Our customers glue small housings by hand, and the beads come out uneven.
They want a benchtop gantry glue dispensing robot, delivered as a complete station on its own cabinet.

1. Volume is 50 stations a year. It is a middle-priced product: cost counts, but after steady running.
2. Each workpiece fits a 68 x 72 mm pocket with a tongue, 25 mm wide, reaching 27 mm in from one side. Parts are up to 60 mm tall. The operator loads three at a time from the front, clear of the needles, 800 to 1,050 mm above the floor.
3. Two one-part glues are used in the same job. Glue A, about 4 Pa·s, comes in 330 cc cartridges (48 mm diameter, 215 mm long, M15 x 1.5 outlet). It must lay a 2.5 mm bead at 100 mm/s through a Luer tip of 0.8 mm bore and 19 mm tube. Glue B is thin and comes in 300 cc barrels (53 mm diameter, 1/8 pipe outlet).
4. Both needles must reach every point of a field 180 x 270 mm.
5. The work table carries 15 kg and the head 7 kg. Speeds are at least 400 mm/s level and 200 mm/s vertical, reached in 0.1 s. Positions repeat within 0.05 mm.
6. Glue pressure must stay under 100 bar, even with a blocked tip. The operator must see it. The station stops by itself on high pressure or an empty cartridge.
7. An emergency stop cuts motion power and vents the air. The head must not drop, and restart needs a deliberate reset.
8. Supplies are 220 V single phase, 10 A, and air at 0.5 to 0.7 MPa.
9. With doors shut and supply leads off, it stays within 1,400 mm wide, 1,050 mm deep and 1,800 mm high. Two people roll it into place, so it weighs at most 180 kg.
10. Spilt glue must wipe off the work surface with solvent.
11. The maker has an ordinary machine shop, and suppliers for sheet metal, profiles, castings, mouldings, printed parts, heat treatment and coating.

## Design

**Reach, force and flow from the brief**

1. The needles stand 94 mm apart, so a shared width of 180 mm needs 94 + 180 = 274 mm of travel. I take 300 mm on both level axes and 100 mm on the lift. The shared field is then 206 x 300 mm.

2. Reaching 400 mm/s in 0.1 s means 4 m/s². The loaded table weighs about 18 kg, so it needs 18 x 4 = 72 N. The bridge moves about 14 kg and needs 56 N. The lift moves about 9 kg, with valves and barrel counted in the head's 7 kg, and needs 9 x (9.8 + 2) = 106 N.

3. A 2.5 mm bead at 100 mm/s is 4.9 mm² x 100 = 0.49 cc/s, or 29 cc/min. The 0.8 mm tip alone then takes 128 x 4 x 0.019 x 0.49e-6 / (π x 0.0008⁴) = 3.7 MPa.

**The table comes to the operator**

4. The table runs front to back, the bridge left to right, and the head up and down. A gantry travelling over a fixed table would move about 23 kg, its 524 mm posts included, and would want driving on both sides of a 430 mm span. The moving table is lighter and carries no cables. At its front end the fixture's rear edge is 26 mm in front of the needles, so all three pockets are free.

5. The fixture face lies 917 mm above the floor. At the top of the lift the tips are 84 mm above it, which clears a 60 mm part.

**One screw drive, used twice**

6. Table and bridge each have a 100 W servo and a 12 x 10 ball screw. Rated thrust is 2π x 0.318 x 0.9 / 0.010 = 180 N, and 3,000 rpm gives 500 mm/s. The same motor on a 20 mm belt pulley would pull 0.318 / 0.010 = 32 N, too little without a reducer.

7. Each screw has a paired angular-contact bearing at the motor end and a floating bearing at the other, so it can grow with heat. Two size 15 rails carry four blocks. With 15 kg on an end pocket, 87 mm from the middle, the end pair takes 147 x (87 + 29.5) / 59 = 290 N, little for blocks of this size, rated at several kN each.

8. The ball nut has about 0.26 mm of radial room in its block. It takes its line from the screw before its flange is tightened.

**A head that stays up**

9. The lift uses a 12 x 5 screw: 360 N rated against 106 N, and 250 mm/s. A ball screw runs back under load, so this motor has a spring-applied brake. The motor is folded behind the column on a 1:1 toothed belt, which keeps it from standing on top of the screw.

**Pushing glue A through 0.8 mm**

10. Air alone, at 0.7 MPa, would pass 0.7 / 3.7, about a fifth, of the flow. I use a gear pump: module 1, 18 teeth, 10 mm wide, 1.13 cc a turn. The bead needs 26 rpm of the 90 available.

11. The gear motor can give 4.2 N m, which is 2π x 4.2 / 1.13 = 23 MPa against a blocked tip. A coupling set to slip at 1.2 N m, and bought to do so within 20%, holds the pump's own share to 2π x 1.44 / 1.13 = 8.0 MPa, or 80 bar. The cartridge ram of point 13 adds up to 0.7 x 1,257 / 1,633 = 0.54 MPa, so the line sees at most about 85 bar. Set to 1.5 N m, a coupling 14% high would bring it to 100 bar. One that slips 20% low still gives 53 bar, against 37 for the tip.

12. Side plates are 42CrMo4, hardened where the gears run. The gear plate is O1 tool steel, gears and shafts are 420 stainless, all hardened. Plates and shafts are then ground. A slanted vent joins the drive shaft's blind end to the inlet. Without it, up to 85 bar on the 8 mm end could push the shaft out with about 430 N.

13. A 40 mm air cylinder pushes the cartridge plunger with 628 N at 0.5 MPa, so the pump inlet stays fed. Three tie rods leave the front left corner open, and cartridge and sleeve come out there.

**Valves that shut without air**

14. A spring holds each needle on its seat with 85 N, while glue at 85 bar lifts it with 32 N. Air at 0.5 MPa on 330 mm² gives 165 N against 102 N of spring when open. Glue B flows from its barrel under regulated air to the second valve.

**Gantry and cabinet**

15. The beam is an aluminium channel 118 mm high with an 8 mm floor. Its open front lets the slider reach rails and screw. Dowels square the bridge to the table.

16. The cabinet is 40 mm slotted profile on levelling casters. Its top is 1.5 mm polished stainless sheet, which wipes clean, over a 6 mm aluminium deck that takes the threads.

**Leads, hoses and the stop**

17. Table and bridge motors stand still. Only the lift's leads travel, in a drag chain. Leads from the bridge and lift go down inside the right post. The glue hose and five air tubes arch over to the head.

18. The stop button drops a safety relay. That opens the contactor for drives and pump, releases the dump valve and sets the brake. Only the red button resets it.

**Making 50 a year**

- Frame bars: bought profile, sawn, drilled and tapped.
- Posts, base sides, bed, beam and column: own extrusions, since each needs a long constant section. Rail seats are milled with one shoulder.
- Sliders, blocks and the thick plates of axes and head: milled 6061. Valve parts are mostly turned.
- Cabinet panels: ABS sheet, sawn and routed.
- Metal panels, hood, trays, axis covers and sheet brackets: laser-cut and folded where needed, with no tooling.
- Fascia: sand-cast A356, because its shape narrows in two directions and a pattern is affordable.
- End caps and screen shell: printed PA12.
- Bought: motors, drives, screws, rails, bearings, cylinder, gear motor, switchgear, fittings.

**Assembly and service**

1. Build the frame, then fit switchgear, floor, casters, doors, deck and top.
2. Build each axis on the bench. Shim the thrust bearing so that its retainer clamps it.
3. Join bed, sides and posts; add fascia and floor, then slide in the electrics tray.
4. Fit ram and pump set to the cabinet top and join them.
5. Bolt bridge and lift to the robot's base, and anchor the robot to the top.
6. Add hood, instruments, screen, valves and barrel, then hoses and leads. Stand the bleed cup under its tube.
7. Test earth, stop circuit and pressure trip.

For service the electrics tray pulls out at the rear with its plate.

**Check against the brief**

1. Cost: not costed. Eight extrusion dies would be a lot for 50 stations a year, so the three axis covers are folded from sheet, which leaves five to be costed.
2. Parts and loading: met; three pockets, 917 mm high, 84 mm under the tips.
3. Glue A: pump flow met; the bead with real glue is to be tested. The tip's hub carries about 37 bar in running and up to 85 bar when blocked, too much to trust to plastic, so it is brass; it is to be tested too. Glue B: to be tested.
4. Shared field: met, 206 x 300 mm.
5. Loads and speeds: met by calculation, 500 and 250 mm/s. Repeatability: to be tested. The open beam is weak in twist, so tip height along the bridge must be measured with 7 kg on the head. On its floor alone, 70 N at 180 mm lowers the tips at mid-span by about 70 x 180² x 454 / (4 x 26,000 x 20,100) = 0.5 mm. A stiffer section or a height correction in the controller must be settled before the die is ordered.
6. Pressure: to be tested on each coupling. By calculation it is about 85 bar with a coupling that slips 20% high. The full bead and the trip are to be tested at the lowest torque, 0.96 N m: it gives 53 bar and the ram up to 5, less the pump's friction, against a trip at about 50. Display, trip and empty signal are fitted, to be tested.
7. Stop: missed for a broken belt. The brake acts through the belt, so the head would then be free. The screw itself needs a spring-applied brake; its room on the column, its mount and its lead are to be worked out. The rest is provided, to be tested, with the ram's hand valve in each of its positions. That valve in its middle position, and the barrel's finger valve when shut, can trap air, so both must be ordered as venting types. The hose beyond the check valve stays under pressure after a stop, so a hand valve on the riser bleeds it through a tube into a cup on the top.
8. Supplies: met in steady running, about 700 W, which is 3.2 A at a power factor of 1 and 6.4 A at 0.5. Three drives at peak with the pump draw 3 x 2.8 + 1.4 = 9.8 A, and the 24 V supplies come on top, so short peaks could pass 10 A. The drives are therefore limited to rated torque, which covers point 2, and the peaks are to be tested on the 10 A breaker. Air: met, since at 0.5 MPa the needle valves still open, 165 N against 102 N.
9. Size: met without the guard, about 1,210 x 930 x 1,620 mm. Mass: estimated at 130 kg without the guard, to be weighed with it.
10. Wiping: met by the stainless top.

Other weak spots: the lift can drive a tip 16 mm below the fixture face, so the controller must run no job without its own depth limit, which is still to be programmed. A guard round the moving axes is missed. It must have fixed screens and a front door whose switch stops the axes, with the stop button and all other buttons outside; their room within the size limit is to be worked out, and the door slows loading. The hood's blanks need their edges brushed by hand.

The model that follows has neither the screw's brake nor the guard yet, and its release waits for both.

design.py (build123d, millimetres) builds the pieces and their assembly, and ends with product, the parts list, where each made piece names the folder of its shop programs. Its other words: bodies: what moves as one, the first standing still; joins: how the copies of a body hold; joints: a tree, each at 0 in the pose drawn; stops: copies that meet at the end of a range; couples: gears, screws, belts and cables; springs: their two ends; cables: drawn only; order: each copy with the way it comes from, and how far; show: about six seconds of the product at work; beside: lies by the product; carries: the load of its use; yearly: how many are made in a year; spec: the ratings, loads, sizes and flows of such a product; drives: what moves each axis; tools: tool points with their payload. Part 1 of 6:

FILE: design.py
"""Benchtop gantry glue dispenser: a three-axis robot on a cabinet, fed by a cartridge ram and a gear pump."""

from collections import namedtuple
from contextlib import contextmanager
from functools import cache
from itertools import groupby
from math import acos, atan2, cos, dist, pi, radians, sin, tan

from build123d import *


def grid(a, b, centre=(0, 0)):
    """The four points at +-a, +-b from a centre."""
    return [(centre[0] + i * a, centre[1] + j * b) for i in (-1, 1) for j in (-1, 1)]


def row(count, pitch, middle=0):
    """Evenly spaced places about a middle."""
    return [middle + (k - (count - 1) / 2) * pitch for k in range(count)]


# ---------------------------------------------------------------- threads and screws
PITCH = {3: 0.5, 4: 0.7, 5: 0.8, 6: 1, 8: 1.25, 10: 1.5, 12: 1.75}
CLEARANCE = {3: 3.4, 4: 4.5, 5: 5.5, 6: 6.6}
COUNTERBORE = {3: 6, 4: 7.5, 5: 9, 6: 10.5}
G14, G14_PITCH = 13.2, 1.337  # pipe thread 1/4
G18, G18_PITCH = 9.7, 0.907  # pipe thread 1/8
G14_GRIP, G18_GRIP = 9, 7  # how far a fitting screws in
LEAD_IN, PRESS = 0.4, 0.02  # chamfer at the mouth of a seat; what a seat is cut under for a ground pin
TURNED_PRESS, RUBBER_PRESS = 0.04, 0.5  # oversize of a turned insert, and of a grommet
CLINCH = {4: (5.4, 7.9), 5: (6.4, 8.7)}  # self-clinching nuts: shank and body
PIN_D, PIN_GRIP = 4, 5  # the axes' dowels, and how far they go into each piece
PIN_SLIP, PIN_RUN = 0.03, 0.8  # what a hole is reamed over for an m6 dowel to slip in

# ---------------------------------------------------------------- cabinet
TOP = 700  # the polished top above the floor
TOP_W, TOP_D, TOP_T, TOP_LIP = 900, 850, 1.5, 10
TOP_NOTCH = 3 * TOP_T  # the lips end so far from each corner
DECK_T = 6  # tapped plate under the polished sheet
PROFILE, SLOT, SLOT_LIP, SLOT_DEPTH, CORE = 40, 8.2, 4.3, 12.5, 6.8  # 40 series profile, slot 8
LEG_X, LEG_Y, LEG_L = 428, 403, 615
FRAME_TOP = TOP - TOP_T - DECK_T
LEG_FOOT = FRAME_TOP - LEG_L
UPPER_RAIL, LOWER_RAIL = FRAME_TOP - PROFILE / 2, LEG_FOOT + 55
LONG_RAIL_L, SIDE_RAIL_L = 2 * LEG_X - PROFILE, 2 * LEG_Y - PROFILE
OPENING, OPENING_Z = UPPER_RAIL - LOWER_RAIL - PROFILE, (UPPER_RAIL + LOWER_RAIL) / 2
KEY_HOLE = 7  # lets the hex key reach a joint screw in its slot
PANEL_T = 8  # side and rear panels
PANEL_ROOM = 2  # a plastic panel stands in its lower slot, and has so much room to grow in width and in height
TOP_SCREWS_X, TOP_SCREWS_Y = row(3, 377), row(3, 357)
TOP_SCREWS = [(x, s * LEG_Y) for s in (-1, 1) for x in TOP_SCREWS_X] + [(s * LEG_X, y) for s in (-1, 1) for y in TOP_SCREWS_Y]
GROMMETS, GROMMET_D = [(160, 345), (-215, 320)], 44  # cable ways through the top
DECK_EARTH_AT = (250, 300)
FLOOR_T, FLOOR_SCREWS_X = 2, row(2, 600)
BACK_PLATE_W, BACK_PLATE_T, BACK_SCREWS_X = 700, 2, row(2, 660)
BACK_PLATE_Y = LEG_Y - PROFILE / 2 - BACK_PLATE_T
DIN_Z, DIN_L, DIN_H, DIN_SCREWS_X = 90, 560, 7.5, row(2, 540)  # top-hat rail TS35, from the plate's middle
INVERTER_AT, FILTER_AT, DUMP_VALVE_AT = (-200, -110), (220, -110), (40, -110)  # on the back plate
EARTHS_AT = {wire: (x, -20) for wire, x in zip(("to pump motor", "to base", "to deck", "mains"), row(4, 20, 280))}  # a screw for each earth wire
INVERTER_FIX, FILTER_FIX, DUMP_VALVE_FIX, AIR_SET_FIX = 72, 52, 30, 30
MAINS_INLET, AIR_INLET, AIR_SET_AT = (380, -200), (-380, -200), (-260, 150)  # on the rear panel
DOOR_BAR, DOOR_GAP, DOOR_CAP, DOOR_PANEL_T, DOOR_SLOT_DEPTH, DOOR_CORE = 30, 2, 3, 6, 7.3, 4.2
DOOR_W, DOOR_H = LEG_X - PROFILE - 2 * DOOR_GAP, OPENING - 2 * DOOR_GAP
DOOR_X, DOOR_Y = LEG_X / 2, -LEG_Y - (PROFILE - DOOR_BAR) / 2
DOOR_RAIL_Z, STILE_X = (DOOR_H - DOOR_BAR) / 2, (DOOR_W - DOOR_BAR) / 2
HINGES_Z, HANDLE_FIX = row(2, 320), row(2, 96)
HINGE_X, HINGE_OUT, HINGE_T, HINGE_H = LEG_X - (PROFILE + DOOR_GAP) / 2, 7, 5, 48
DOOR_SWING = 174
LOCK_D, LOCK_Z, LOCK_CAM = 12, 100, (27, 14, 2)  # a key lock in each door, and its cam's reach, width and thickness

# ---------------------------------------------------------------- robot base
CX = 97  # the robot's middle on the top
BASE_W, BASE_L, BASE_H, BASE_FRONT = 430, 540, 138, -260
BASE_Y = BASE_FRONT + BASE_L / 2
FOOT_H, FOOT_SEAT, BASE_FLOOR_T = 21, 10, 3
BASE_Z = TOP + FOOT_H + BASE_FLOOR_T
SIDE_WALL, SIDE_BEVEL = 5, (20, 6)
BED_W, BED_DECK, BED_EDGE, TROUGH_W, TROUGH_WALL = 200, 6, 12, 102, 4
BED_SCREWS = [(y, s * (BED_W / 2 - 9)) for s in (-1, 1) for y in row(4, 160)]  # along and across
BED_PINS = [(0, s * (BED_W / 2 - 9)) for s in (-1, 1)]
FLOOR_SCREWS = [(s * (BASE_W / 2 - 19), y) for s in (-1, 1) for y in row(3, 220)]
SIDE_PORTS = [(BASE_W / 2 - 7, 9), (BASE_W / 2 - 9, BASE_H - 13)]  # screw ports for the rear plate
FEET = grid(168, 250)
ANCHOR_Y, ANCHOR_OUT, ANCHOR_T, ANCHOR_W, ANCHOR_FIX_Z = (-155, 90), 24, 3, 70, 22  # hold-down angles
ANCHOR_FIX = row(2, 44)
REAR_T = 3
FAN_AT, FAN_FIX, REAR_GLANDS = (-130, 62), 25, [(x, 44) for x in row(5, 27, GROMMETS[0][0] - CX)]
DRAWER_W, DRAWER_FRONT, DRAWER_Z, DRAWER_T, DRAWER_LIP = 374, -205, 8, 1.5, 28  # the electrics' tray, between the sides' flanges
DRAWER_SCREWS = [(x, DRAWER_LIP - 8) for x in row(2, 300)]
FASCIA_D, FASCIA_WALL, FASCIA_SLOPE, FASCIA_BAND, FASCIA_STEP = 54, 6, 21, 48, 3
FASCIA_SCREWS = [(x, -22) for x in row(4, 110)]  # from below
PANEL_ALONG, BUTTON_PITCH, STOP_X = 32, 38, 164  # down the slope, and across it
BUTTON_PLATE, BUTTON_PLATE_SCREWS = (140, 34, 2), grid(65, 9)
DSUBS, DSUB_SCREWS, DSUB_RECESS = [(-19, 24), (20, 24)], 12.5, 2  # D-sub 9, screws 25 apart
ROUND_SOCKET, SOCKET_PANEL, DSUB_WINDOW, BUTTON_WINDOW = (80, 29), (98, (11, 39)), (19.2, 11.2), (2 * BUTTON_PITCH + 28, 25)
DRIVES_AT, SUPPLY_AT, CONTROLLER_AT, TERMINALS_AT = [(x, 20) for x in row(3, 52, 112)], (-115, 130), (-110, -10), (-10, 170)
BASE_EARTH_AT, FRAME_EARTH_AT = (70, 190), (88, 64)  # on the tray, and inside the right side from the post's front
DRIVE_SOCKETS = {"mains": (46, 12, 10), "motor": (24, 15, 8.5), "encoder": (-16, 18, 7), "command": (-44, 26, 6)}  # place, width, depth: no plug enters another's
DRIVE_FIX, SUPPLY_FIX, CONTROLLER_FIX, TERMINALS_FIX = 71, 56, 61, 36
BOARD, BOARD_AT, BOARD_HOLES, STANDOFF_H = (130, 80, 1.6), (0, -160), grid(60, 35), 10
BOARD_PLUGS = {"supply": (-45, 32), "brake": (-24, 32), "fan": (-9, 32), "link": (14, 32), "controller": (40, 30),
               "buttons": (-40, -32), "table home": (-8, -32), "bridge home": (14, -32), "lift home": (36, -32)}
POST_W, POST_D, POST_FRONT, POST_TOP = 54, 106, 175, 1248
POST_WALL, POST_THICK = 4, 8
POST_SCREWS = [(y, z) for y in (20, 88) for z in (24, 104)]  # from the post's front and foot
POST_PINS = [(54, z) for z in (24, 104)]
POST_WAY, POST_WAY_D = (54, 64), 36  # cable way into the base
POST_PORTS = [(POST_W / 2, POST_THICK / 2), (POST_W / 2, POST_D - 5)]

# ---------------------------------------------------------------- the three axes: x runs toward the motor, z up from the rail seat
STROKE, LIFT_STROKE, RUN_OUT = 300, 100, 5  # the bumpers stand so far beyond each end of the stroke
SCREW_D, SCREW_Z, LEAD, LIFT_LEAD = 12, 22, 10, 5
FLOOR, SHOULDER_H = 8, 1.7  # under the rails; the milled edge that the first rail is pushed against
RAIL_W, RAIL_Y, RAIL_L, RAIL_X, RAIL_SEAT = 15, 33, 432, -226, 7.2  # EGR15U: M4 at 60 pitch
RAIL_SCREWS = [(x, s * RAIL_Y) for s in (-1, 1) for x in row(7, 60, RAIL_X)]
BLOCK_H, BLOCK_X = 24, 29.5  # EGH15CA: M4 on 26 x 26
BLOCK_FIX = grid(13, 13)
BLOCK_SCREWS = [(x + u, y + v) for x, y in grid(BLOCK_X, RAIL_Y) for u, v in BLOCK_FIX]
SLIDER_L, SLIDER_TOP, SLIDER_HOME, BLOCK_SEAT = 116, 50, -76, 39
TUNNEL_W, TUNNEL_TOP = 31, 42.5  # clear of the ball nut's flange
CORE_W, SUPPORT_W = 30, 29  # nut block; bearing blocks, over which the slider passes
NUT_D, NUT_BLOCK_L, FLANGE_T, FLANGE_SEAT = 24, 28, 8, 3.5  # ball nut 12: flange 40, counterbored on a 32 circle
NUT_BORE = 24.5  # the nut finds its screw's line before its flange is screwed tight
NUT_SCREWS = grid(16 * sin(radians(30)), 16 * cos(radians(30)))
NUT_BLOCK_SCREWS = [(NUT_BLOCK_L - 7, s * 10) for s in (-1, 1)]
NUT_BLOCK_PINS = [(x, 0) for x in row(2, 14, NUT_BLOCK_L / 2)]
BEARING_D, BEARING_W, BEARING_BLOCK_L, TAIL_L, TAIL_W = 22, 12, 20, 14, 7
BEARING_BLOCK_FIX, TAIL_FIX = [(-13.5, s * 10) for s in (-1, 1)], [(-5, s * 10) for s in (-1, 1)]  # each near the face that the bumper strikes
BEARING_BLOCK_PINS, TAIL_PINS = [(-4.5, s * 10) for s in (-1, 1)], [(-10, s * 4) for s in (-1, 1)]
RETAINER_T, RETAINER_SCREWS, SHOULDER_D = 3, grid(10.5, 10.5), 17
TAIL_JOURNAL = 8.005  # k5, for bearing 608
CIRCLIP_GROOVE_D, CIRCLIP_GROOVE_W, CIRCLIP_T = 7.6, 0.9, 0.8  # DIN 471 for 8, behind the tail bearing
NIP, TAIL_FLOAT = 0.1, 1  # the thrust pair stands proud for the retainer to clamp it; room for the tail bearing to slide
SHIM_BORE, SHIM_T = 16, 0.2  # DIN 988, behind the thrust pair; a pair is up to 0.5 narrow (ISO 492), so shims of 0.1 to 0.75 set the nip
BUMPER_D, BUMPER_T, LONG_BUMPER_T = 28, 5, 20
BRACKET_T, BRACKET_W = 8, 56
BRACKET_FIX, BRACKET_PINS = [(-BRACKET_T / 2, s * 23) for s in (-1, 1)], [(-BRACKET_T / 2, s * 9) for s in (-1, 1)]
MOTOR_PILOT, MOTOR_FLANGE, MOTOR_L, BRAKE_MOTOR_L = 30, 5, 68, 109  # 40 mm servo flange: two M4 on a 46 circle
MOTOR_SCREWS = [(s * 23 * cos(radians(45)), s * 23 * sin(radians(45))) for s in (-1, 1)]
COUPLING_AT, SHAFT_FLAT = -40, 3.5  # a flat for a pulley's set screw lies so far from its shaft's axis
SENSOR_H, SENSOR_ENDS, SENSOR_AHEAD = 14, (-18, 6), 28  # ends from its screw, which stands so far ahead of the slider at home
SENSOR_AT = (SLIDER_HOME + SLIDER_L / 2 + SENSOR_AHEAD, RAIL_Y)
FLAG_T, FLAG_W, FLAG_REACH, FLAG_GAP, FLAG_SCREWS_Z = 1.5, 8, 13, 1, (28, 36)
SENSOR_WAY, SENSOR_WAY_D = (-9, 32), 8
LEAD_WAYS, LEAD_WAY_D = [(46, -32), (46, 32)], 16  # where a motor's leads go down through the floor
PORT_Y = 22  # screw ports in the floor's ends
CHANNEL_H, COVER_T = 34, 2

TABLE_MOTOR_Y, TABLE_SEAT = 207, BASE_Z + BASE_H - SCREW_Z
TABLE_MID = BASE_Y - TABLE_MOTOR_Y
TABLE_POSE = SLIDER_HOME - STROKE
TABLE_CAP_L, TABLE_COVER_W, TABLE_CROWN = 12, 126, 55
TABLE_COVER_L = BASE_L - 2 * TABLE_CAP_L
TABLE_COVER_SCREWS = grid(TABLE_COVER_L / 2 - 6, 33)
TABLE_CAP_Y = 59
TABLE_WING, TABLE_WING_TOP, SADDLE_T = (65, 74), 59, 8
SADDLE_SCREWS = grid(52, sum(TABLE_WING) / 2)
FIXTURE = (262, 154, 10)
FIXTURE_SCREWS, FIXTURE_PINS = grid(38, 63.5), [(0, -63.5), (0, 63.5)]
NESTS, NEST, NEST_TONGUE, NEST_DEPTH = row(3, 87), (68, 72), (27, 25), 2

BEAM_L, BEAM_H, BEAM_Z, BRIDGE_MOTOR_X = 472, 118, 1187, 208
BEAM_SCREWS, BEAM_PINS = grid(227, 49), [(s * 227, -RAIL_Y) for s in (-1, 1)]  # into the posts
BEAM_CAP_L, BEAM_COVER_W, BEAM_CROWN = 45, 97, 58
BEAM_COVER_SCREWS = grid(231, 24)
BRIDGE_WING, BRIDGE_WING_TOP, BRIDGE_SLIDER_TOP = (50, 59), 64, 46.5  # its middle passes under the cap's ledge
HEAD_X = 62
BRIDGE_POSE = HEAD_X - CX - BRIDGE_MOTOR_X
CARRIAGE, CARRIAGE_SCREWS, COLUMN_SCREWS = (124, 126, 10), grid(53.5, sum(BRIDGE_WING) / 2), grid(16, 37)
CARRIAGE_PINS, COLUMN_PINS = [(s * 30, s * sum(BRIDGE_WING) / 2) for s in (-1, 1)], [(0, s * 50) for s in (-1, 1)]

COLUMN_W, COLUMN_L, COLUMN_TOP = 98, 270, 1363
COLUMN_BACK = POST_FRONT - FLOOR - BRIDGE_WING_TOP - CARRIAGE[2]
LIFT_RAIL_W, LIFT_RAIL_Y, LIFT_RAIL_L, LIFT_RAIL_X, LIFT_RAIL_SEAT = 12, 32, 212, -150, 3.5  # MGN12: M3 at 25 pitch
LIFT_RAIL_SCREWS = [(x, s * LIFT_RAIL_Y) for s in (-1, 1) for x in row(9, 25, LIFT_RAIL_X)]
LIFT_BLOCK_H, LIFT_BLOCK_X, LIFT_BLOCK_FIX, LIFT_BLOCK_SEAT = 13, 29, grid(7.5, 10), 40  # MGN12C, two on each rail: M3 on 15 x 20
LIFT_SLIDER_L, LIFT_HOME, LIFT_POSE, LIFT_WING, LIFT_WING_TOP = 94, -97, -100, (38, 48), 61
LIFT_BLOCK_SCREWS = [(x + u, y + v) for x, y in grid(LIFT_BLOCK_X, LIFT_RAIL_Y) for u, v in LIFT_BLOCK_FIX]
LIFT_SENSOR_AT = (LIFT_HOME + LIFT_SLIDER_L / 2 + SENSOR_AHEAD, LIFT_RAIL_Y)
HEAD_SCREWS = grid(29, sum(LIFT_WING) / 2)
LIFT_COVER_W, LIFT_CROWN = 74, 55
LIFT_COVER_SCREWS = grid(COLUMN_L / 2 - 6, 18)
BELT_CENTRES, PULLEY_D, PULLEY_Z, MOTOR_PLATE_T, LIFT_CAP_H = 57, 18.3, 8, 6, 47  # 20 teeth, 3 mm pitch; belt 174-3M
BELT_SLACK, BELT_TAKE_UP = 3, 1  # the motor slides in to pass the belt over the flanges, and out to tension it
LIFT_CAP_SCREWS = [(s * 38, 50) for s in (-1, 1)]
CHAIN_Y, CHAIN_D, CHAIN_X, CHAIN_LOOP, CHAIN_FIX = 204, 14, 85, 220, [(-8, -10), (-8, 10)]  # drag chain

# Along x: the thrust pair's outer face, the length of the bumper behind it, the step to the 8 mm end, and that end.
Screw = namedtuple("Screw", "name stroke lead bearing bumper step end")
LONG_SCREW = Screw("Long", STROKE, LEAD, -52, BUMPER_T, -41, -28)
LIFT_SCREW = Screw("Lift", LIFT_STROKE, LIFT_LEAD, -7, LONG_BUMPER_T, PULLEY_Z, PULLEY_Z + 18)  # its bearing stands right under the pulley

# ---------------------------------------------------------------- head: x from its middle, y from the plate's face, z from its lower edge
HEAD_PLATE, HEAD_Z = (148, 10, 220), 1082
HEAD_FACE = COLUMN_BACK - FLOOR - LIFT_WING_TOP - HEAD_PLATE[1]
VALVE_X, VALVE_Z = 47, -12
MOUNT, MOUNT_ROOM = (54, 12, 47), 0.2  # the valve's flat runs on so far past each end of its mount
MOUNT_SCREWS, MOUNT_PINS = [(-21, 11), (21, 11)], [(-21, 37), (21, 37)]
VALVE_D, VALVE_H, VALVE_FLAT, WINDOW, WINDOW_BACK = 30, 107, 14, (39, 59), 7
VALVE_SCREWS, VALVE_PIN = [(0, 45), (0, 54)], [(0, 18)]
INLET_Z, AIR_PORTS_Z, SPOT_FACE = 16, (69, 92), 0.7
AIR_BORE, AIR_FLOOR, AIR_MOUTH, CHAMBER_D, CHAMBER_TOP, GUIDE_D = 22, 65, 89, 12, 24, 11
PACKING_D, PACKING_Z, PACKING_THREAD, PACKING_THREAD_L = 6, (27, 31), 8, 6  # the needle's stuffing box
PACKING_FLATS, PACKING_HEAD = 9, (41, 44)
CAP_THREAD, NOZZLE_THREAD, STROKE_THREAD, SPIGOT_L, VALVE_CAP_H = 24, 18, 10, 7, 13  # all of pitch 1
CAP_SEAL_D, STROKE_STEM_D, STROKE_SEAL_Z, STROKE_THREAD_L = 24.8, 8, -21, 12.5  # they seal the upper air chamber
STROKE_HEAD, STROKE_GAP, STROKE_NUT = (22, 5.5), 6, (14, 3)  # the gap under the head, less the nut, is more than the lift
NEEDLE_D, NEEDLE_TIP, NEEDLE_THREAD_Z, NEEDLE_LIFT = 3, 6, (50, 60), 2
STEM_D, STEM_Z, STEM_SEAL_Z = 8, 54, 61  # the piston's stem, which the needle screws into
PISTON_Z, PISTON_H, PISTON_BOSS, SEAT_D, SEAT_H, SEAT_BORE = 74, 8, (13, 10, 4), 8, 4, 2  # the boss's diameter, flats and height
NOZZLE_L, LUER_L, TIP_L = 30, 18, 25
BARREL_PLATE, BARREL_PLATE_Z = (66, 10, 145), 161
BARREL_PLATE_SCREWS, BARREL_BLOCK_SCREWS = [(-23, 39), (23, 39)], [(-14.5, 15), (14.5, 15)]
BARREL_D, BARREL_OUT, BARREL_H = 53, 30, 204  # 300 cc barrel
BARREL_BLOCK, COLLAR_W, COLLAR_H = (48, 46, 30), 68, 14
COLLAR_SCREWS, REGULATOR_SCREWS = [(-26, COLLAR_H / 2), (26, COLLAR_H / 2)], [(-18, COLLAR_H / 2), (-44, COLLAR_H / 2)]
REGULATOR_AT, REGULATOR_NECK = (76, -28), 25  # from the collar's back; ports below the bracket

# ---------------------------------------------------------------- hood, instrument box, screen
HOOD_W, HOOD_H, HOOD_FRONT, HOOD_D, HOOD_T = 572, 207, 125, 180, 2
HOOD_CHEEK, HOOD_BROW, HOOD_FLOOR_FRONT = 46, 22, 53
HOOD_TOP_SCREWS = [(x, HOOD_D - 16) for x in row(3, 240)]
HOOD_FLANGE_Y, HOOD_FLANGE_H = (HOOD_FLOOR_FRONT - 5, 150), 24  # they tie the floor to the shell's sides
HOOD_SIDE_SCREWS = [(HOOD_D - 16, z) for z in (40, 165)] + [(y, HOOD_FLANGE_H - 9) for y in (60, 138)]
POST_MOUTH_AT, POST_MOUTH, HOOD_EARTH_AT = (244, 103), (40, 74, 6), (170, 160)  # cable way into the post, and earth screw
SOLENOIDS_AT, SOLENOID_FIX = [(-150, 120), (-90, 120)], 42
SELECTOR_AT = (HOOD_W / 2 - 22, 154)
HOOD_GLANDS = [(x, SELECTOR_AT[1]) for x in row(2, 27, 244)]  # for the selector's two cables
TRAY, TRAY_CORNER, TRAY_SCREWS = (380, 48, 13), 4, row(2, 340)
BOX, BOX_LIP, BOX_FACE_T = (264, 118, 137), 16, 3
BOX_FACE_SCREWS = [(x, s * (BOX[2] / 2 - 8)) for s in (-1, 1) for x in (-80, 80)] + [(s * (BOX[0] / 2 - 8), 0) for s in (-1, 1)]
BOX_SIDE_SCREWS = [(BOX[1] - 16, z) for z in row(2, 80)]
BOX_SCREWS, BOX_GLANDS, BOX_STRIP_AT, BOX_STRIP_FIX = grid(100, 25, (0, 70)), [(-90, -40), (90, -40), (54, -40)], (0, 25), 60
INDICATOR_AT, KEYPAD_AT, KEYPAD_SCREWS = (-52, 0), (54, 1), [(-28, 18), (28, -18)]
SCREEN_AT, SHELL_W, SHELL_H, SHELL_D, SHELL_CROWN, SHELL_WALL, SHELL_TAPER = (564, 58, 1353), 272, 226, 58, 11, 3, 13
BEZEL, BEZEL_Z, BEZEL_SUNK, SCREEN_CUT = (222, 158, 1.5), 16, 6, (194, 128)
SCREEN_VESA, SHELL_SCREWS = grid(37.5, 37.5, (0, BEZEL_Z)), grid(114, 91)  # VESA 75
SHELL_GLANDS, SHELL_WAY, SHELL_WAY_D = (-45, 22), (-80, -38), 10
ARM_T, ARM_H, ARM_Z = 8, 45, 1347
DOUBLER_T, DOUBLER_H, DOUBLER_Y = 5, 60, (8, 152)  # inside the hood
ARM_SCREWS, ARM_HOOD_SCREWS = [(x, ARM_Z - SCREEN_AT[2]) for x in (-100, -60)], [(y, ARM_Z - POST_TOP) for y in (25, 50, 75)]

# ---------------------------------------------------------------- cartridge ram
RAM_AT, PORT_Z = (-390, -125), 807
RAM_W, RAM_D, RAM_FOOT_H, SPACER_L, RAM_BLOCK_H, RAM_TOP_T, RAM_TOP_D = 76, 112, 20, 71, 32, 12, 96
ROD_D, ROD_L = 12, 309
SPACERS, RODS = grid(29, 46), [(30, -30), (30, 30), (-30, 30)]
RAM_SLOT, RAM_SCREWS = 42, [(-6, -44), (-6, 44)]
SOCKET_D, SOCKET_H, SOCKET_FLOOR, SOCKET_NOTCH = 62, 24, 13, 32
SOCKET_SCREWS = [(-16, 0), (16, 0)]
SLEEVE_D, SLEEVE_WALL, SLEEVE_L = 56, 2.5, 190  # takes cartridges of 47 to 50
CARTRIDGE_D, CARTRIDGE_L, CARTRIDGE_THREAD = 48, 215, 15  # 330 cc cartridge, nozzle M15 x 1.5
PUSHER_D, PUSHER_H, PUSHER_Z, RAM_UP, RAM_DOWN = 44, 25, 1019, 70, 180
CYLINDER_L, CYLINDER_NOSE, CYLINDER_PORTS = 346, 32, (12, 334)  # bore 40, stroke 250, nose M32 x 2
HAND_VALVE_AT, HAND_VALVE_FIX, HAND_BRACKET_T = (10, -57, 41), grid(24, 13), 3
HAND_BRACKET_SCREWS = [(-14, -41), (14, -41)]
REGULATOR_TILT = 33

# ---------------------------------------------------------------- gear pump: x across, y up, z toward the viewer from its rear face
PUMP_X, PUMP_REAR = -246, -90
PUMP_W, PUMP_H, REAR_PLATE_T, GEAR_W, FRONT_PLATE_T = 46, 68, 14, 10, 22
MODULE, TEETH, BACKLASH, SHAFT_D = 1, 18, 0.08, 8  # 1.13 cc a turn
GEAR_Y, GEAR_ROOM, PORT_SLOT, RUNNING_PLAY = MODULE * TEETH / 2, MODULE * (TEETH + 2), (21, 6), 0.04
JOURNAL_D, GEAR_SEAT_D, TIP_GAP = SHAFT_D - 0.03, SHAFT_D - 0.01, 0.05  # a gear floats 0.02 toward its wall
RELIEF_LAND, RELIEF_W, RELIEF_DEPTH = 2.8, 3, 1  # grooves that let the glue out of the mesh
VENT_D, VENT_L, VENT_FROM, VENT_SLANT = 2.5, 11.5, 14, 25  # from the inlet to the drive shaft's end, so that no pressure pushes the shaft out
WEAR_ZONE = (11, 21)  # the side plates are hardened so far from their middle
SLIP_TORQUE, SLIP_SPREAD = 1.2, 1.2  # N m, of the coupling's limiter, and how many times that a high one may pass
SHAFTS = [(0, -GEAR_Y), (0, GEAR_Y)]
PUMP_SCREWS = grid(17.5, 12) + [(0, -27.5), (0, 27.5)]
PUMP_DOWELS, PUMP_FEEDS = [(17.5, 27.5), (-17.5, -27.5)], [(-7.5, 0), (7.5, 0)]
STAND_SCREWS = grid(10, 23)
JOURNAL, DRIVE_TAIL = 7, 55
FRONT_BORES, VENT_Z = (JOURNAL + 3, JOURNAL + 1), JOURNAL + 1.5  # the drive shaft's bore runs on past the vent
KEY_W, KEY_L, KEY_SEAT, KEYWAY_TO = 2, 9.8, 2.8, 5  # DIN 6885 A 2 x 2
STAND_W, STAND_T, STAND_FOOT, STAND_FIX = 36, 20, (105, 10), 43
PUMP_BASE, PUMP_BASE_Y = (154, 274, 10), 14
PUMP_BASE_SCREWS = grid(68, 120)
GEARHEAD_Y, MOTOR_FOOT_T, MOTOR_FOOT_SCREWS = 23, 8, grid(54, 28, (0, 50))
MOTOR_EARTH_AT = (56, -50)  # on the foot
GEARHEAD_SCREWS = grid(52 * cos(radians(45)), 52 * sin(radians(45)))  # 90 mm frame, bolt circle 104
RISER_OUT, ELBOW_UP, SWIVEL_L, CHECK_L, NIPPLE_L, TEE_L, HOSE_END_L = 19, 18, 35, 65, 17, 54, 70
ADAPTOR_L = 25
UNION_L = PUMP_X - PUMP_W / 2 - ADAPTOR_L - RAM_AT[0] - RAM_W / 2


# ================================================================ features
WAYS = {"+X": (1, 0, 0), "-X": (-1, 0, 0), "+Y": (0, 1, 0), "-Y": (0, -1, 0), "+Z": (0, 0, 1), "-Z": (0, 0, -1)}
CUT = Mode.SUBTRACT
ON_BASE = (Align.CENTER, Align.CENTER, Align.MIN)


def span(size):
    """From and to: a single size lies about the middle."""
    return tuple(sorted(size)) if isinstance(size, tuple) else (-size / 2, size / 2)


def aim(point, z="+Z", x=None):
    """A place whose z points one way, and its x another."""
    z = WAYS.get(z, z)
    return Location(Plane(point, WAYS.get(x, x) or ((0, 1, 0) if abs(z[0]) == 1 else (1, 0, 0)), z))


def on(face, level, points=((0, 0),)):
    """Places on a face, z outward. A face is a plane, or a way with the other two coordinates in their order."""
    if isinstance(face, Plane):
        return [Location(face) * Pos(u, v, level) for u, v in points]
    k = "XYZ".index(face[1])
    return [aim((*p[:k], level, *p[k:]), face) for p in points]


def moved(points, du=0, dv=0):
    return [(p[0] + du, p[1] + dv, *p[2:]) for p in points]


def both(half):
    """A symmetric outline from its right half."""
    return half + [(-p[0], *p[1:]) for p in half[::-1]]


def outline(points):
    """A closed sketch through corners; a third number rounds that corner."""
    with BuildSketch() as sketch:
        Polygon(*[p[:2] for p in points], align=None)
        for radius in {p[2] for p in points if len(p) > 2}:
            fillet([v for v in sketch.vertices() if any(p[2:] == (radius,) and dist(p[:2], (v.X, v.Y)) < 1e-6 for p in points)], radius)
    return sketch.sketch


def plate(u, v, radius=0, bevel=0):
    """A rectangle with rounded or bevelled corners."""
    (u0, u1), (v0, v1) = span(u), span(v)
    with BuildSketch() as sketch:
        with Locations(((u0 + u1) / 2, (v0 + v1) / 2)):
            Rectangle(u1 - u0, v1 - v0)
        if radius:
            fillet(sketch.vertices(), radius)
        if bevel:
            chamfer(sketch.vertices(), bevel)
    return sketch.sketch


def discs(d, points=((0, 0),)):
    with BuildSketch() as sketch:
        with Locations(*points):
            Circle(d / 2)
    return sketch.sketch


def slots(length, width, points=((0, 0),), angle=0):
    with BuildSketch() as sketch:
        with Locations(*points):
            SlotOverall(length, width, rotation=angle)
    return sketch.sketch


def hexagons(flats, points=((0, 0),)):
    with BuildSketch() as sketch:
        with Locations(*points):
            RegularPolygon(flats / 2, 6, major_radius=False)
    return sketch.sketch


def prism(sketch, axis, size, mode=Mode.ADD):
    """Extrudes a sketch, or an outline's corners, along an axis."""
    low, high = span(size)
    plane = {"X": Plane.YZ.offset(low), "Y": Plane.XZ.offset(-low), "Z": Plane.XY.offset(low)}[axis]
    extrude(plane * (outline(sketch) if isinstance(sketch, list) else sketch), high - low, dir=WAYS["+" + axis], mode=mode)


def block(x, y, z, mode=Mode.ADD):
    prism(plate(x, y), "Z", z, mode)


def rod(d, axis, size, points=((0, 0),), mode=Mode.ADD):
    prism(discs(d, points), axis, size, mode)


def turned(profile, mode=Mode.ADD):
    """Revolves corners (diameter, z) about z."""
    revolve(Plane.XZ * outline([(p[0] / 2, *p[1:]) for p in profile]), Axis.Z, mode=mode)


def folded(line, t, axis, size, inside=1):
    """Sheet of thickness t along a centre line with sharp corners; the inside radius is in thicknesses."""
    ways = [(Vector(b) - Vector(a)).normalized() for a, b in zip(line, line[1:])]
    sides = []
    for hand in (1, -1):
        side = []
        for point, before, after in zip(line, [None, *ways], [*ways, None]):
            share = 1 if before is None or after is None else 1 + before.dot(after)
            out = sum((Vector(-w.Y, w.X) for w in (before, after) if w is not None), Vector()) * (hand * t / 2 / share)
            radius = () if before is None or after is None else (t * inside + t * (before.cross(after).Z * hand < 0),)
            side.append((point[0] + out.X, point[1] + out.Y, *radius))
        sides += side[::hand]
    prism(sides, axis, size)


def hole(places, d, depth, kind="drilled", pitch=None):
    """Round holes; a seat gets its lead-in. Kind and pitch tell the shop which tools make them."""
    with Locations(*places):
        Cylinder(d / 2, depth, align=(Align.CENTER, Align.CENTER, Align.MAX), mode=CUT)
        if kind in ("reamed", "bored"):
            Cone(d / 2 - LEAD_IN, d / 2 + LEAD_IN, 2 * LEAD_IN, align=(Align.CENTER, Align.CENTER, Align.MAX), mode=CUT)


def tapped(places, d, depth, blind=False, pitch=None):
    """A thread; under a blind one the tap drill goes on for three pitches."""
    pitch = pitch or PITCH[d]
    if blind:
        hole(places, round(d - pitch, 1), depth + 3 * pitch)
    hole(places, d, depth, "tapped", pitch)


def clinched(places, m, t):
    """Holes for self-clinching nuts, which sit behind the sheet."""
    hole(places, CLINCH[m][0], t, "pressed")


def pinned(places, depth, d=PIN_D, pressed=False):
    """Dowel holes: the pin is pressed into one piece and slips into the other."""
    hole(places, d - PRESS if pressed else d + PIN_SLIP, depth, "reamed")


def pin_slot(pins, d=PIN_D):
    """For the second of two dowels far apart: it points at the first, so it stops the turn and leaves their distance free."""
    (u0, v0), (u1, v1) = pins
    return slots(d + PIN_RUN, d + PIN_SLIP, pins[1:], atan2(v1 - v0, u1 - u0) * 180 / pi)


def counterbored(places, m, seat, depth):
    """Room for a cap screw whose head bears at the depth of seat."""
    hole(places, CLEARANCE[m], depth)
    hole(places, COUNTERBORE[m], seat, "flat")


# ================================================================ cabinet
@cache
def slot_section():
    """40 x 40 profile with four T-slots round a core for M8."""
    half, lip = PROFILE / 2, PROFILE / 2 - SLOT_LIP
    with BuildSketch() as section:
        RectangleRounded(PROFILE, PROFILE, 2)
        Circle(CORE / 2, mode=CUT)
        with PolarLocations(0, 4):
            Polygon(*both([(5.9, half - SLOT_DEPTH), (10.2, 11.8), (10.2, lip), (SLOT / 2, lip), (SLOT / 2, half)]), align=None, mode=CUT)
        with Locations(*grid(15.2, 15.2)):
            Rectangle(5.6, 5.6, mode=CUT)
    return section.sketch


def frame_bar(length):
    """A rail, tapped at both ends for its joint screws."""
    prism(slot_section(), "Z", length)
    tapped(on("+Z", length / 2) + on("-Z", -length / 2), 8, 20)


def key_holes(heights):
    points = [(0, z) for z in heights]
    hole(on("+X", PROFILE / 2, points) + on("+Y", PROFILE / 2, points), KEY_HOLE, PROFILE)


@cache
def make_leg():
    with BuildPart() as leg:
        prism(slot_section(), "Z", (0, LEG_L))
        key_holes((LOWER_RAIL - LEG_FOOT, UPPER_RAIL - LEG_FOOT))
        tapped(on("-Z", 0), 10, 22, blind=True)  # for the caster's stem
    return leg.part


@cache
def make_long_rail():
    with BuildPart() as rail:
        frame_bar(LONG_RAIL_L)
        key_holes((0,))
    return rail.part


@cache
def make_side_rail():
    with BuildPart() as rail:
        frame_bar(SIDE_RAIL_L)
    return rail.part


@cache
def make_centre_post():
    with BuildPart() as post:
        frame_bar(OPENING)
    return post.part


def frame_panel(rail_length):
    """About the middle of its opening."""
    reach = OPENING / 2 + SLOT_DEPTH
    block(rail_length + 2 * SLOT_DEPTH - PANEL_ROOM, (-reach, reach - PANEL_ROOM), PANEL_T)


@cache
def make_side_panel():
    with BuildPart() as panel:
        frame_panel(SIDE_RAIL_L)
        prism(slots(120, 9, [(0, s * 170 + y) for s in (-1, 1) for y in row(4, 20)]), "Z", PANEL_T, CUT)  # vents
    return panel.part


@cache
def make_rear_panel():
    with BuildPart() as panel:
        frame_panel(LONG_RAIL_L)
        hole(on("+Z", PANEL_T / 2, [MAINS_INLET, AIR_INLET]), 16.5, PANEL_T)
        hole(on("+Z", PANEL_T / 2, either_side(AIR_SET_AT, du=AIR_SET_FIX)), CLEARANCE[4], PANEL_T)
    return panel.part


@cache
def make_cabinet_floor():
    x, y, notch = LEG_X + PROFILE / 2 - 4, LEG_Y + PROFILE / 2 - 4, PROFILE - 3
    with BuildPart() as floor:
        prism(both([(x - notch, -y), (x - notch, notch - y), (x, notch - y), (x, y - notch), (x - notch, y - notch), (x - notch, y)]), "Z", (0, FLOOR_T))
        hole(on("+Z", FLOOR_T, [(u, s * LEG_Y) for u in FLOOR_SCREWS_X for s in (-1, 1)]), CLEARANCE[5], FLOOR_T)
    return floor.part


def either_side(centre, du=0, dv=0):
    return [(centre[0] + s * du, centre[1] + s * dv) for s in (-1, 1)]


BACK_SCREWS = [(x, z - OPENING_Z) for x in BACK_SCREWS_X for z in (LOWER_RAIL, UPPER_RAIL)]
DIN_SCREWS = [(x, DIN_Z) for x in DIN_SCREWS_X]
GEAR_SCREWS = either_side(INVERTER_AT, dv=INVERTER_FIX) + either_side(FILTER_AT, du=FILTER_FIX) + either_side(DUMP_VALVE_AT, du=DUMP_VALVE_FIX)
BACK_PLATE_NUTS = on("+Z", 0, DIN_SCREWS + GEAR_SCREWS + list(EARTHS_AT.values()))


@cache
def make_back_plate():
    with BuildPart() as back:
        prism(plate(BACK_PLATE_W, UPPER_RAIL - LOWER_RAIL + 24, 5), "Z", (-BACK_PLATE_T, 0))
        block(PROFILE + 6, (OPENING / 2 - 3, OPENING), (-BACK_PLATE_T, 0), CUT)  # passes the deck's bearer
        hole(on("+Z", 0, BACK_SCREWS), CLEARANCE[5], BACK_PLATE_T)
        clinched(BACK_PLATE_NUTS, 4, BACK_PLATE_T)
    return back.part


ANCHORS = [(s, y) for s in (-1, 1) for y in ANCHOR_Y]
ANCHOR_SCREWS = [(CX + s * (BASE_W / 2 + ANCHOR_OUT), y + v) for s, y in ANCHORS for v in ANCHOR_FIX]
DECK_THREADS = ANCHOR_SCREWS + moved(RAM_SCREWS, *RAM_AT) + moved(PUMP_BASE_SCREWS, PUMP_X, PUMP_BASE_Y)


@cache
def make_deck():
    with BuildPart() as deck:
        prism(plate(TOP_W - 8, TOP_D - 8, 4), "Z", (-DECK_T, 0))
        hole(on("+Z", 0, TOP_SCREWS), CLEARANCE[6], DECK_T)
        hole(on("+Z", 0, GROMMETS), GROMMET_D, DECK_T)
        tapped(on("+Z", 0, DECK_THREADS), 5, DECK_T)
        tapped(on("+Z", 0, [DECK_EARTH_AT]), 4, DECK_T)
    return deck.part


@cache
def make_top_sheet():
    with BuildPart() as sheet:
        for axis, across, along in (("Y", TOP_W, TOP_D), ("X", TOP_D, TOP_W)):
            edge = (across - TOP_T) / 2
            folded([(-edge, -TOP_LIP), (-edge, -TOP_T / 2), (edge, -TOP_T / 2), (edge, -TOP_LIP)], TOP_T, axis, along - 2 * TOP_NOTCH)
        hole(on("+Z", 0, TOP_SCREWS + DECK_THREADS), CLEARANCE[5], TOP_T)
        hole(on("+Z", 0, GROMMETS), GROMMET_D, TOP_T)
    return sheet.part


DOOR_VOIDS, DOOR_VOID, DOOR_THREAD = grid(8.25, 8.75), (8.5, 6.5), 8.3


@cache
def door_section():
    """30 x 30 profile with a smooth face, one panel slot and a core for M5."""
    with BuildSketch() as section:
        RectangleRounded(DOOR_BAR, DOOR_BAR, 1)
        Circle(DOOR_CORE / 2, mode=CUT)
        with Locations((DOOR_BAR / 2, 0)):
            Rectangle(2 * DOOR_SLOT_DEPTH, DOOR_PANEL_T + 0.2, mode=CUT)
        with Locations(*DOOR_VOIDS):
            Rectangle(*DOOR_VOID, mode=CUT)
    return section.sketch


def stile(threads_z):
    prism(door_section(), "Z", DOOR_H - 2 * DOOR_CAP)
    counterbored(on("-X", -DOOR_BAR / 2, either_side((0, 0), dv=DOOR_RAIL_Z)), 5, 6, DOOR_BAR)
    tapped(on("-Y", -DOOR_BAR / 2, [(0, z) for z in threads_z]), 5, DOOR_THREAD, blind=True)


@cache
def make_hinge_stile():
    with BuildPart() as bar:
        stile(HINGES_Z)
    return bar.part


@cache
def make_handle_stile():
    with BuildPart() as bar:
        stile(HANDLE_FIX)
        hole(on("-Y", -DOOR_BAR / 2, [(0, LOCK_Z)]), LOCK_D + 0.2, DOOR_BAR)
    return bar.part


@cache
def make_door_rail():
    length = DOOR_W - 2 * DOOR_BAR
    with BuildPart() as bar:
        prism(door_section(), "Z", length)
        tapped(on("+Z", length / 2) + on("-Z", -length / 2), 5, 14)
    return bar.part


@cache
def make_door_panel():
    less = 2 * (DOOR_BAR - DOOR_SLOT_DEPTH) + PANEL_ROOM
    with BuildPart() as panel:
        block(DOOR_W - less, DOOR_H - less, DOOR_PANEL_T)
    return panel.part


# ================================================================ robot base
def base_side(hand):
    """The flank of the base; hand is 1 on the right."""
    out, top, seam, ledge, deck = BASE_W / 2, BASE_H, BED_W / 2 + 0.2, BASE_H - BED_EDGE, BASE_H - 4
    inner = out - SIDE_WALL
    section = [(out - 27, 0), (out - 3, 0), (out, 3), (out, top - SIDE_BEVEL[1], 3), (out - SIDE_BEVEL[0], top, 20), (seam + 0.6, top), (seam, top - 0.6),
               (seam, ledge), (seam - 17, ledge), (seam - 17, ledge - 5), (seam + 4, ledge - 5), (seam + 4, deck), (out - 20, deck), (out - 14, top - 16), (inner, top - 20),
               (inner, 15), (out - 12, 12), (out - 12, 6), (out - 27, 6)]
    ports = [(hand * u, z) for u, z in SIDE_PORTS]
    post = POST_FRONT - BASE_Y
    prism([(hand * p[0], *p[1:]) for p in section], "Y", BASE_L)
    rod(3.3, "Y", BASE_L, ports, CUT)
    outside = "+X" if hand > 0 else "-X"
    hole(on(outside, hand * out, moved(POST_SCREWS, post)), CLEARANCE[6], SIDE_WALL)
    pinned(on(outside, hand * out, moved(POST_PINS, post)), SIDE_WALL, 5, pressed=True)
    hole(on(outside, hand * out, moved([POST_WAY], post)), POST_WAY_D, SIDE_WALL)
    tapped(on(outside, hand * out, [(y - BASE_Y + v, ANCHOR_FIX_Z) for y in ANCHOR_Y for v in ANCHOR_FIX]), 5, SIDE_WALL)
    tapped(on("-Z", 0, [p for p in FLOOR_SCREWS if p[0] * hand > 0]), 4, 6)
    hole(on("-Z", ledge - 5, [(u, y) for y, u in BED_SCREWS if u * hand > 0]), CLEARANCE[4], 5)
    pinned(on("-Z", ledge - 5, [(u, y) for y, u in BED_PINS if u * hand > 0]), 5)
    tapped(on("+Y", BASE_L / 2, ports), 4, 12)
    if hand > 0:
        tapped(on(outside, out, moved([FRAME_EARTH_AT], post)), 4, SIDE_WALL)


@cache
def make_left_side():
    with BuildPart() as side:
        base_side(-1)
    return side.part


@cache
def make_right_side():
    with BuildPart() as side:
        base_side(1)
    return side.part


def nut_at(screw):
    """The face of the nut block that carries the nut, with the slider at home."""
    return screw.bearing - BEARING_BLOCK_L - screw.bumper - RUN_OUT - NUT_BLOCK_L


def tail_at(screw):
    """The inner face of the tail block, whose bumper meets the nut's flange."""
    return nut_at(screw) - FLANGE_T - screw.stroke - RUN_OUT - BUMPER_T


def support_screws(screw):
    return moved(BEARING_BLOCK_FIX, screw.bearing) + moved(TAIL_FIX, tail_at(screw))


def support_pins(screw):
    return moved(BEARING_BLOCK_PINS, screw.bearing) + moved(TAIL_PINS, tail_at(screw)) + BRACKET_PINS * (screw is LONG_SCREW)


def seat_width(rail_y, rail_w):
    """The milled part of a floor, from the shoulder to just beyond the second rail."""
    return -rail_y - rail_w / 2, rail_y + rail_w / 2 + 1


def axis_floor(length, across, screw, stock):
    """The rails' seat with its one shoulder, and the holes of the screw's supports; the mill takes the stock off."""
    block(length, (across[0] - 3, across[0] + stock), (0, SHOULDER_H))
    if stock:
        block(length, across, (0, stock))
    rod(3.3, "X", length, PORTS, CUT)
    pinned(on("+Z", 0, support_pins(screw)), FLOOR, pressed=True)
    counterbored(on("-Z", -FLOOR, support_screws(screw)), 5, 5.5, FLOOR + stock)
    if screw is LONG_SCREW:
        counterbored(on("-Z", -FLOOR, BRACKET_FIX), 4, 4.5, FLOOR + stock)


RAIL_BED, LIFT_RAIL_BED = seat_width(RAIL_Y, RAIL_W), seat_width(LIFT_RAIL_Y, LIFT_RAIL_W)
BED_X, BEAM_X = (TABLE_MID - BASE_L / 2, TABLE_MID + BASE_L / 2), (-BRIDGE_MOTOR_X - BEAM_L / 2, BEAM_L / 2 - BRIDGE_MOTOR_X)
PORTS = either_side((0, -FLOOR / 2), du=PORT_Y)

@cache
def make_bed(stock=0):
    """The middle of the base's top, with the trough of the table axis."""
    inner, outer, edge, top = TROUGH_W / 2, TROUGH_W / 2 + TROUGH_WALL, BED_W / 2, SCREW_Z
    with BuildPart() as bed:
        prism(both([(outer, -FLOOR, 2), (outer, top - BED_DECK), (edge - 18, top - BED_DECK), (edge - 18, top - BED_EDGE), (edge, top - BED_EDGE), (edge, top - 0.6),
                    (edge - 0.6, top), (inner, top), (inner, 0)]), "X", BED_X)
        axis_floor(BED_X, RAIL_BED, LONG_SCREW, stock)
        tapped(on("+Z", 0, RAIL_SCREWS), 4, FLOOR)
        tapped(on("+Z", 0, [SENSOR_AT]), 3, FLOOR)
        hole(on("-Z", -FLOOR, LEAD_WAYS), LEAD_WAY_D, FLOOR + stock)
        tapped(on("-Z", top - BED_EDGE, moved(BED_SCREWS, TABLE_MID)), 4, 8.2, blind=True)
        pinned(on("-Z", top - BED_EDGE, moved(BED_PINS, TABLE_MID)), PIN_GRIP + 0.5, pressed=True)
        hole(on("+Z", top, grid((BASE_L - TABLE_CAP_L) / 2, TABLE_CAP_Y, (TABLE_MID, 0))), 4, BED_DECK)
        tapped(on("+X", BED_X[1], PORTS), 4, 12)
    return bed.part


UNIT_SCREWS = [p for at in DRIVES_AT for p in either_side(at, dv=DRIVE_FIX)] + either_side(SUPPLY_AT, du=SUPPLY_FIX) + either_side(CONTROLLER_AT, du=CONTROLLER_FIX) + either_side(TERMINALS_AT, du=TERMINALS_FIX)
TONGUE_SCREWS = moved(FASCIA_SCREWS, 0, -BASE_L / 2)
DRAWER_NUTS = on("+Z", DRAWER_Z, UNIT_SCREWS + [BASE_EARTH_AT]) + on("+Y", BASE_L / 2, DRAWER_SCREWS)
FOOT_NUTS = on("-Z", -BASE_FLOOR_T, FEET)


@cache
def make_base_floor():
    x, y = BASE_W / 2 - 4, BASE_L / 2
    with BuildPart() as floor:
        prism(both([(x - 26, -y - 36, 4), (x, -y), (x, y)]), "Z", (-BASE_FLOOR_T, 0))
        prism(slots(50, 5, [(s * 110, v) for s in (-1, 1) for v in row(6, 11, DRAWER_FRONT - 31)]), "Z", (-BASE_FLOOR_T, 0), CUT)  # air inlet
        hole(on("+Z", 0, FLOOR_SCREWS + TONGUE_SCREWS), CLEARANCE[4], BASE_FLOOR_T)
        clinched(FOOT_NUTS, 5, BASE_FLOOR_T)
    return floor.part


@cache
def make_electrics_tray():
    """Stands on the floor on two flanges, and pulls out backward with the rear plate."""
    t, rear = DRAWER_T, BASE_L / 2
    x, y, z = (DRAWER_W - t) / 2, rear - t / 2, DRAWER_Z - t / 2
    with BuildPart() as tray:
        folded([(-x, 0), (-x, z), (x, z), (x, 0)], t, "Y", (DRAWER_FRONT, rear - 3 * t))
        folded([(rear - 6 * t, z), (y, z), (y, DRAWER_LIP)], t, "X", DRAWER_W - 8 * t)
        clinched(DRAWER_NUTS, 4, t)
        hole(on("+Z", DRAWER_Z, moved(BOARD_HOLES, *BOARD_AT)), 4.2, t, "pressed")
    return tray.part


REAR_SCREWS = both(SIDE_PORTS) + moved(PORTS, 0, TABLE_SEAT - BASE_Z)


@cache
def make_rear_plate():
    x = BASE_W / 2
    with BuildPart() as rear:
        prism(both([(x, -BASE_FLOOR_T, 3), (x, BASE_H - SIDE_BEVEL[1], 3), (x - SIDE_BEVEL[0], BASE_H)]), "Y", (0, REAR_T))
        prism(slots(40, 5, [(FAN_AT[0], z) for z in row(6, 9, FAN_AT[1])]), "Y", (0, REAR_T), CUT)
        hole(on("+Y", REAR_T, REAR_SCREWS + DRAWER_SCREWS + grid(FAN_FIX, FAN_FIX, FAN_AT)), CLEARANCE[4], REAR_T)
        hole(on("+Y", REAR_T, REAR_GLANDS), 16.5, REAR_T)
    return rear.part


SLOPE = Plane((0, 0, BASE_H), (1, 0, 0), (0, -sin(radians(FASCIA_SLOPE)), cos(radians(FASCIA_SLOPE)))).shift_origin(
    (0, -PANEL_ALONG * cos(radians(FASCIA_SLOPE)), BASE_H - PANEL_ALONG * sin(radians(FASCIA_SLOPE))))
FASCIA_FRONT = -FASCIA_D - FASCIA_STEP


def fascia_section(y, half, low, inset=0, radius=()):
    """The fascia across its depth: half its width, and the height of its underside."""
    top = BASE_H + min(y, 0) * tan(radians(FASCIA_SLOPE)) - inset
    bevel = SIDE_BEVEL[0] + min(y, 0) / 6
    corners = [(half - 4, low), (half, low + 4), (half, top - bevel * SIDE_BEVEL[1] / SIDE_BEVEL[0]), (half - bevel, top)]
    return Plane.XZ.offset(-y) * outline(both([(*p, *radius) for p in corners]))


def fascia_skin():
    """The outside: it narrows to the front, where the sockets' band stands out."""
    half = BASE_W / 2
    loft([fascia_section(y, half - narrower, 0, inset) for y, narrower, inset in ((0, 0, 0), (-15, 1, 0), (3 - FASCIA_D, 16, 0), (-FASCIA_D, 18, 3))], ruled=True)
    band = lambda y, w, low, high: Plane.XZ.offset(-y) * outline(both([(w - 5, low), (w, low + 4), (w, high)]))
    loft([band(-FASCIA_D, half - 19, 1, FASCIA_BAND + 2), band(FASCIA_FRONT, half - 21, 2, FASCIA_BAND - 1)], ruled=True)


def fascia_room(y, narrower=0):
    """The hollow across the depth; its floor rises with the core's draft."""
    return fascia_section(y, BASE_W / 2 - FASCIA_WALL - narrower, FASCIA_WALL - y * tan(radians(2)), FASCIA_WALL / cos(radians(FASCIA_SLOPE)), (4,))


@cache
def fascia_hollow():
    with BuildPart() as hollow:
        loft([fascia_room(0), fascia_room(-15, 1), fascia_room(FASCIA_WALL - FASCIA_D, 15)], ruled=True)
        fillet(hollow.faces().sort_by(Axis.Y)[0].edges(), 3)
    return hollow.part


@cache
def make_fascia():
    face = FASCIA_FRONT + DSUB_RECESS
    with BuildPart() as fascia:
        fascia_skin()
        add(fascia_hollow(), mode=CUT)
        prism(plate(*SOCKET_PANEL, 4), "Y", (FASCIA_FRONT, face), CUT)
        for x, z in DSUBS:
            prism(Pos(x, z) * plate(*DSUB_WINDOW, 2.2), "Y", (face, FASCIA_WALL - FASCIA_D), CUT)
            tapped(on("-Y", face, either_side((x, z), du=DSUB_SCREWS)), 3, FASCIA_WALL + FASCIA_STEP - DSUB_RECESS)
        hole(on("-Y", FASCIA_FRONT, [ROUND_SOCKET]), 22.3, FASCIA_WALL + FASCIA_STEP)
        extrude(SLOPE * plate(*BUTTON_WINDOW, 5), -FASCIA_WALL, mode=CUT)
        tapped(on(SLOPE, 0, BUTTON_PLATE_SCREWS), 3, FASCIA_WALL)
        hole(on(SLOPE, 0, [(STOP_X, 0)]), 22.3, FASCIA_WALL)
        tapped(on("-Z", 0, FASCIA_SCREWS), 4, FASCIA_WALL + 1)
    return fascia.part


BUTTONS = [(x, 0) for x in row(3, BUTTON_PITCH)]


@cache
def make_button_plate():
    w, h, t = BUTTON_PLATE
    with BuildPart() as panel:
        prism(plate(w, h, 1), "Z", (0, t))
        hole(on("+Z", t, BUTTONS), 16.2, t)
        hole(on("+Z", t, BUTTON_PLATE_SCREWS), CLEARANCE[3], t)
    return panel.part


ANCHOR_WALL_Z = BASE_Z - TOP + ANCHOR_FIX_Z


@cache
def make_anchor():
    t = ANCHOR_T
    with BuildPart() as anchor:
        folded([(t / 2, ANCHOR_WALL_Z + 9), (t / 2, t / 2), (ANCHOR_OUT + 12, t / 2)], t, "Y", ANCHOR_W)
        hole(on("+X", t, [(v, ANCHOR_WALL_Z) for v in ANCHOR_FIX]), CLEARANCE[5], t)
        hole(on("+Z", t, [(ANCHOR_OUT, v) for v in ANCHOR_FIX]), CLEARANCE[5], t)
    return anchor.part


def post(hand):
    """A hollow post from its inner front corner; hand is 1 on the right."""
    height, w, d = POST_TOP - BASE_Z, POST_W, POST_D
    flip = lambda points: [(hand * p[0], *p[1:]) for p in points]
    front = [p for u in (8, w - 8) for p in ((u - 1, 0), (u, 0.7), (u + 1, 0))]
    inner = [p for v in (d - 36, 36) for p in ((0, v + 1), (0.7, v), (0, v - 1))]
    prism(flip([(0, 0, 2), *front, (w, 0, 4), (w, d, 4), (0, d, 2), *inner]), "Z", (0, height))
    prism(flip([(POST_THICK, POST_THICK), (w - POST_WALL, POST_THICK), (w - POST_WALL, d - POST_WALL), (w / 2 + 6, d - POST_WALL), (w / 2 + 4, d - 10),
                (w / 2 - 4, d - 10), (w / 2 - 6, d - POST_WALL), (POST_THICK, d - POST_WALL)]), "Z", (0, height), CUT)
    rod(3.3, "Z", (0, height), flip(POST_PORTS), CUT)
    inside, beam = "-X" if hand > 0 else "+X", BEAM_Z - BASE_Z
    tapped(on(inside, 0, POST_SCREWS), 6, POST_THICK)
    pinned(on(inside, 0, POST_PINS), POST_THICK, 5)
    hole(on(inside, 0, [POST_WAY]), POST_WAY_D, POST_THICK)
    behind_beam = lambda points: on("-Y", 0, flip([(x - BASE_W / 2, beam + z) for x, z in points if x > 0]))
    tapped(behind_beam(BEAM_SCREWS), 5, POST_THICK)
    pinned(behind_beam(BEAM_PINS), POST_THICK, 5, pressed=True)
    if hand > 0:
        hole(on("-Y", 0, moved(LEAD_WAYS, BRIDGE_MOTOR_X - BASE_W / 2, beam)), LEAD_WAY_D, POST_THICK)
    tapped(on("+Z", height, flip(POST_PORTS)), 4, 12)


@cache
def make_left_post():
    with BuildPart() as column:
        post(-1)
    return column.part


@cache
def make_right_post():
    with BuildPart() as column:
        post(1)
    return column.part


# ================================================================ pieces that the axes share
AXIS = [(0, SCREW_Z)]


@cache
def make_motor_bracket():
    with BuildPart() as bracket:
        w, h = BRACKET_W / 2, 2 * SCREW_Z
        prism(both([(w, 0), (w, h - 6), (w - 6, h)]), "X", (-BRACKET_T, 0))
        hole(on("+X", 0, AXIS), MOTOR_PILOT, BRACKET_T, "bored")
        tapped(on("+X", 0, moved(MOTOR_SCREWS, 0, SCREW_Z)), 4, BRACKET_T)
        tapped(on("-Z", 0, BRACKET_FIX), 4, 8, blind=True)
        pinned(on("-Z", 0, BRACKET_PINS), PIN_GRIP + 0.5)
    return bracket.part


def bearing_housing(ends, mouth, seat_depth, screws, pins):
    prism(plate(SUPPORT_W, (0, SCREW_Z + SUPPORT_W / 2)), "X", ends)
    hole(mouth, SHOULDER_D, ends[1] - ends[0])
    hole(mouth, BEARING_D, seat_depth, "bored")
    tapped(on("-Z", 0, screws), 5, 8.5, blind=True)
    pinned(on("-Z", 0, pins), PIN_GRIP + 0.5)


@cache
def make_bearing_block():
    with BuildPart() as housing:
        bearing_housing((-BEARING_BLOCK_L, -NIP), on("+X", -NIP, AXIS), SHIM_T + BEARING_W - NIP, BEARING_BLOCK_FIX, BEARING_BLOCK_PINS)
        tapped(on("+X", -NIP, moved(RETAINER_SCREWS, 0, SCREW_Z)), 3, 6.5, blind=True)
    return housing.part


@cache
def make_tail_block():
    with BuildPart() as housing:
        bearing_housing((-TAIL_L, 0), on("-X", -TAIL_L, AXIS), TAIL_W + 2 + TAIL_FLOAT, TAIL_FIX, TAIL_PINS)
    return housing.part


@cache
def make_retainer():
    with BuildPart() as retainer:
        prism(plate(SUPPORT_W, SUPPORT_W, 3), "Z", (0, RETAINER_T))
        hole(on("+Z", RETAINER_T), SHOULDER_D, RETAINER_T)
        hole(on("+Z", RETAINER_T, RETAINER_SCREWS), CLEARANCE[3], RETAINER_T)
    return retainer.part
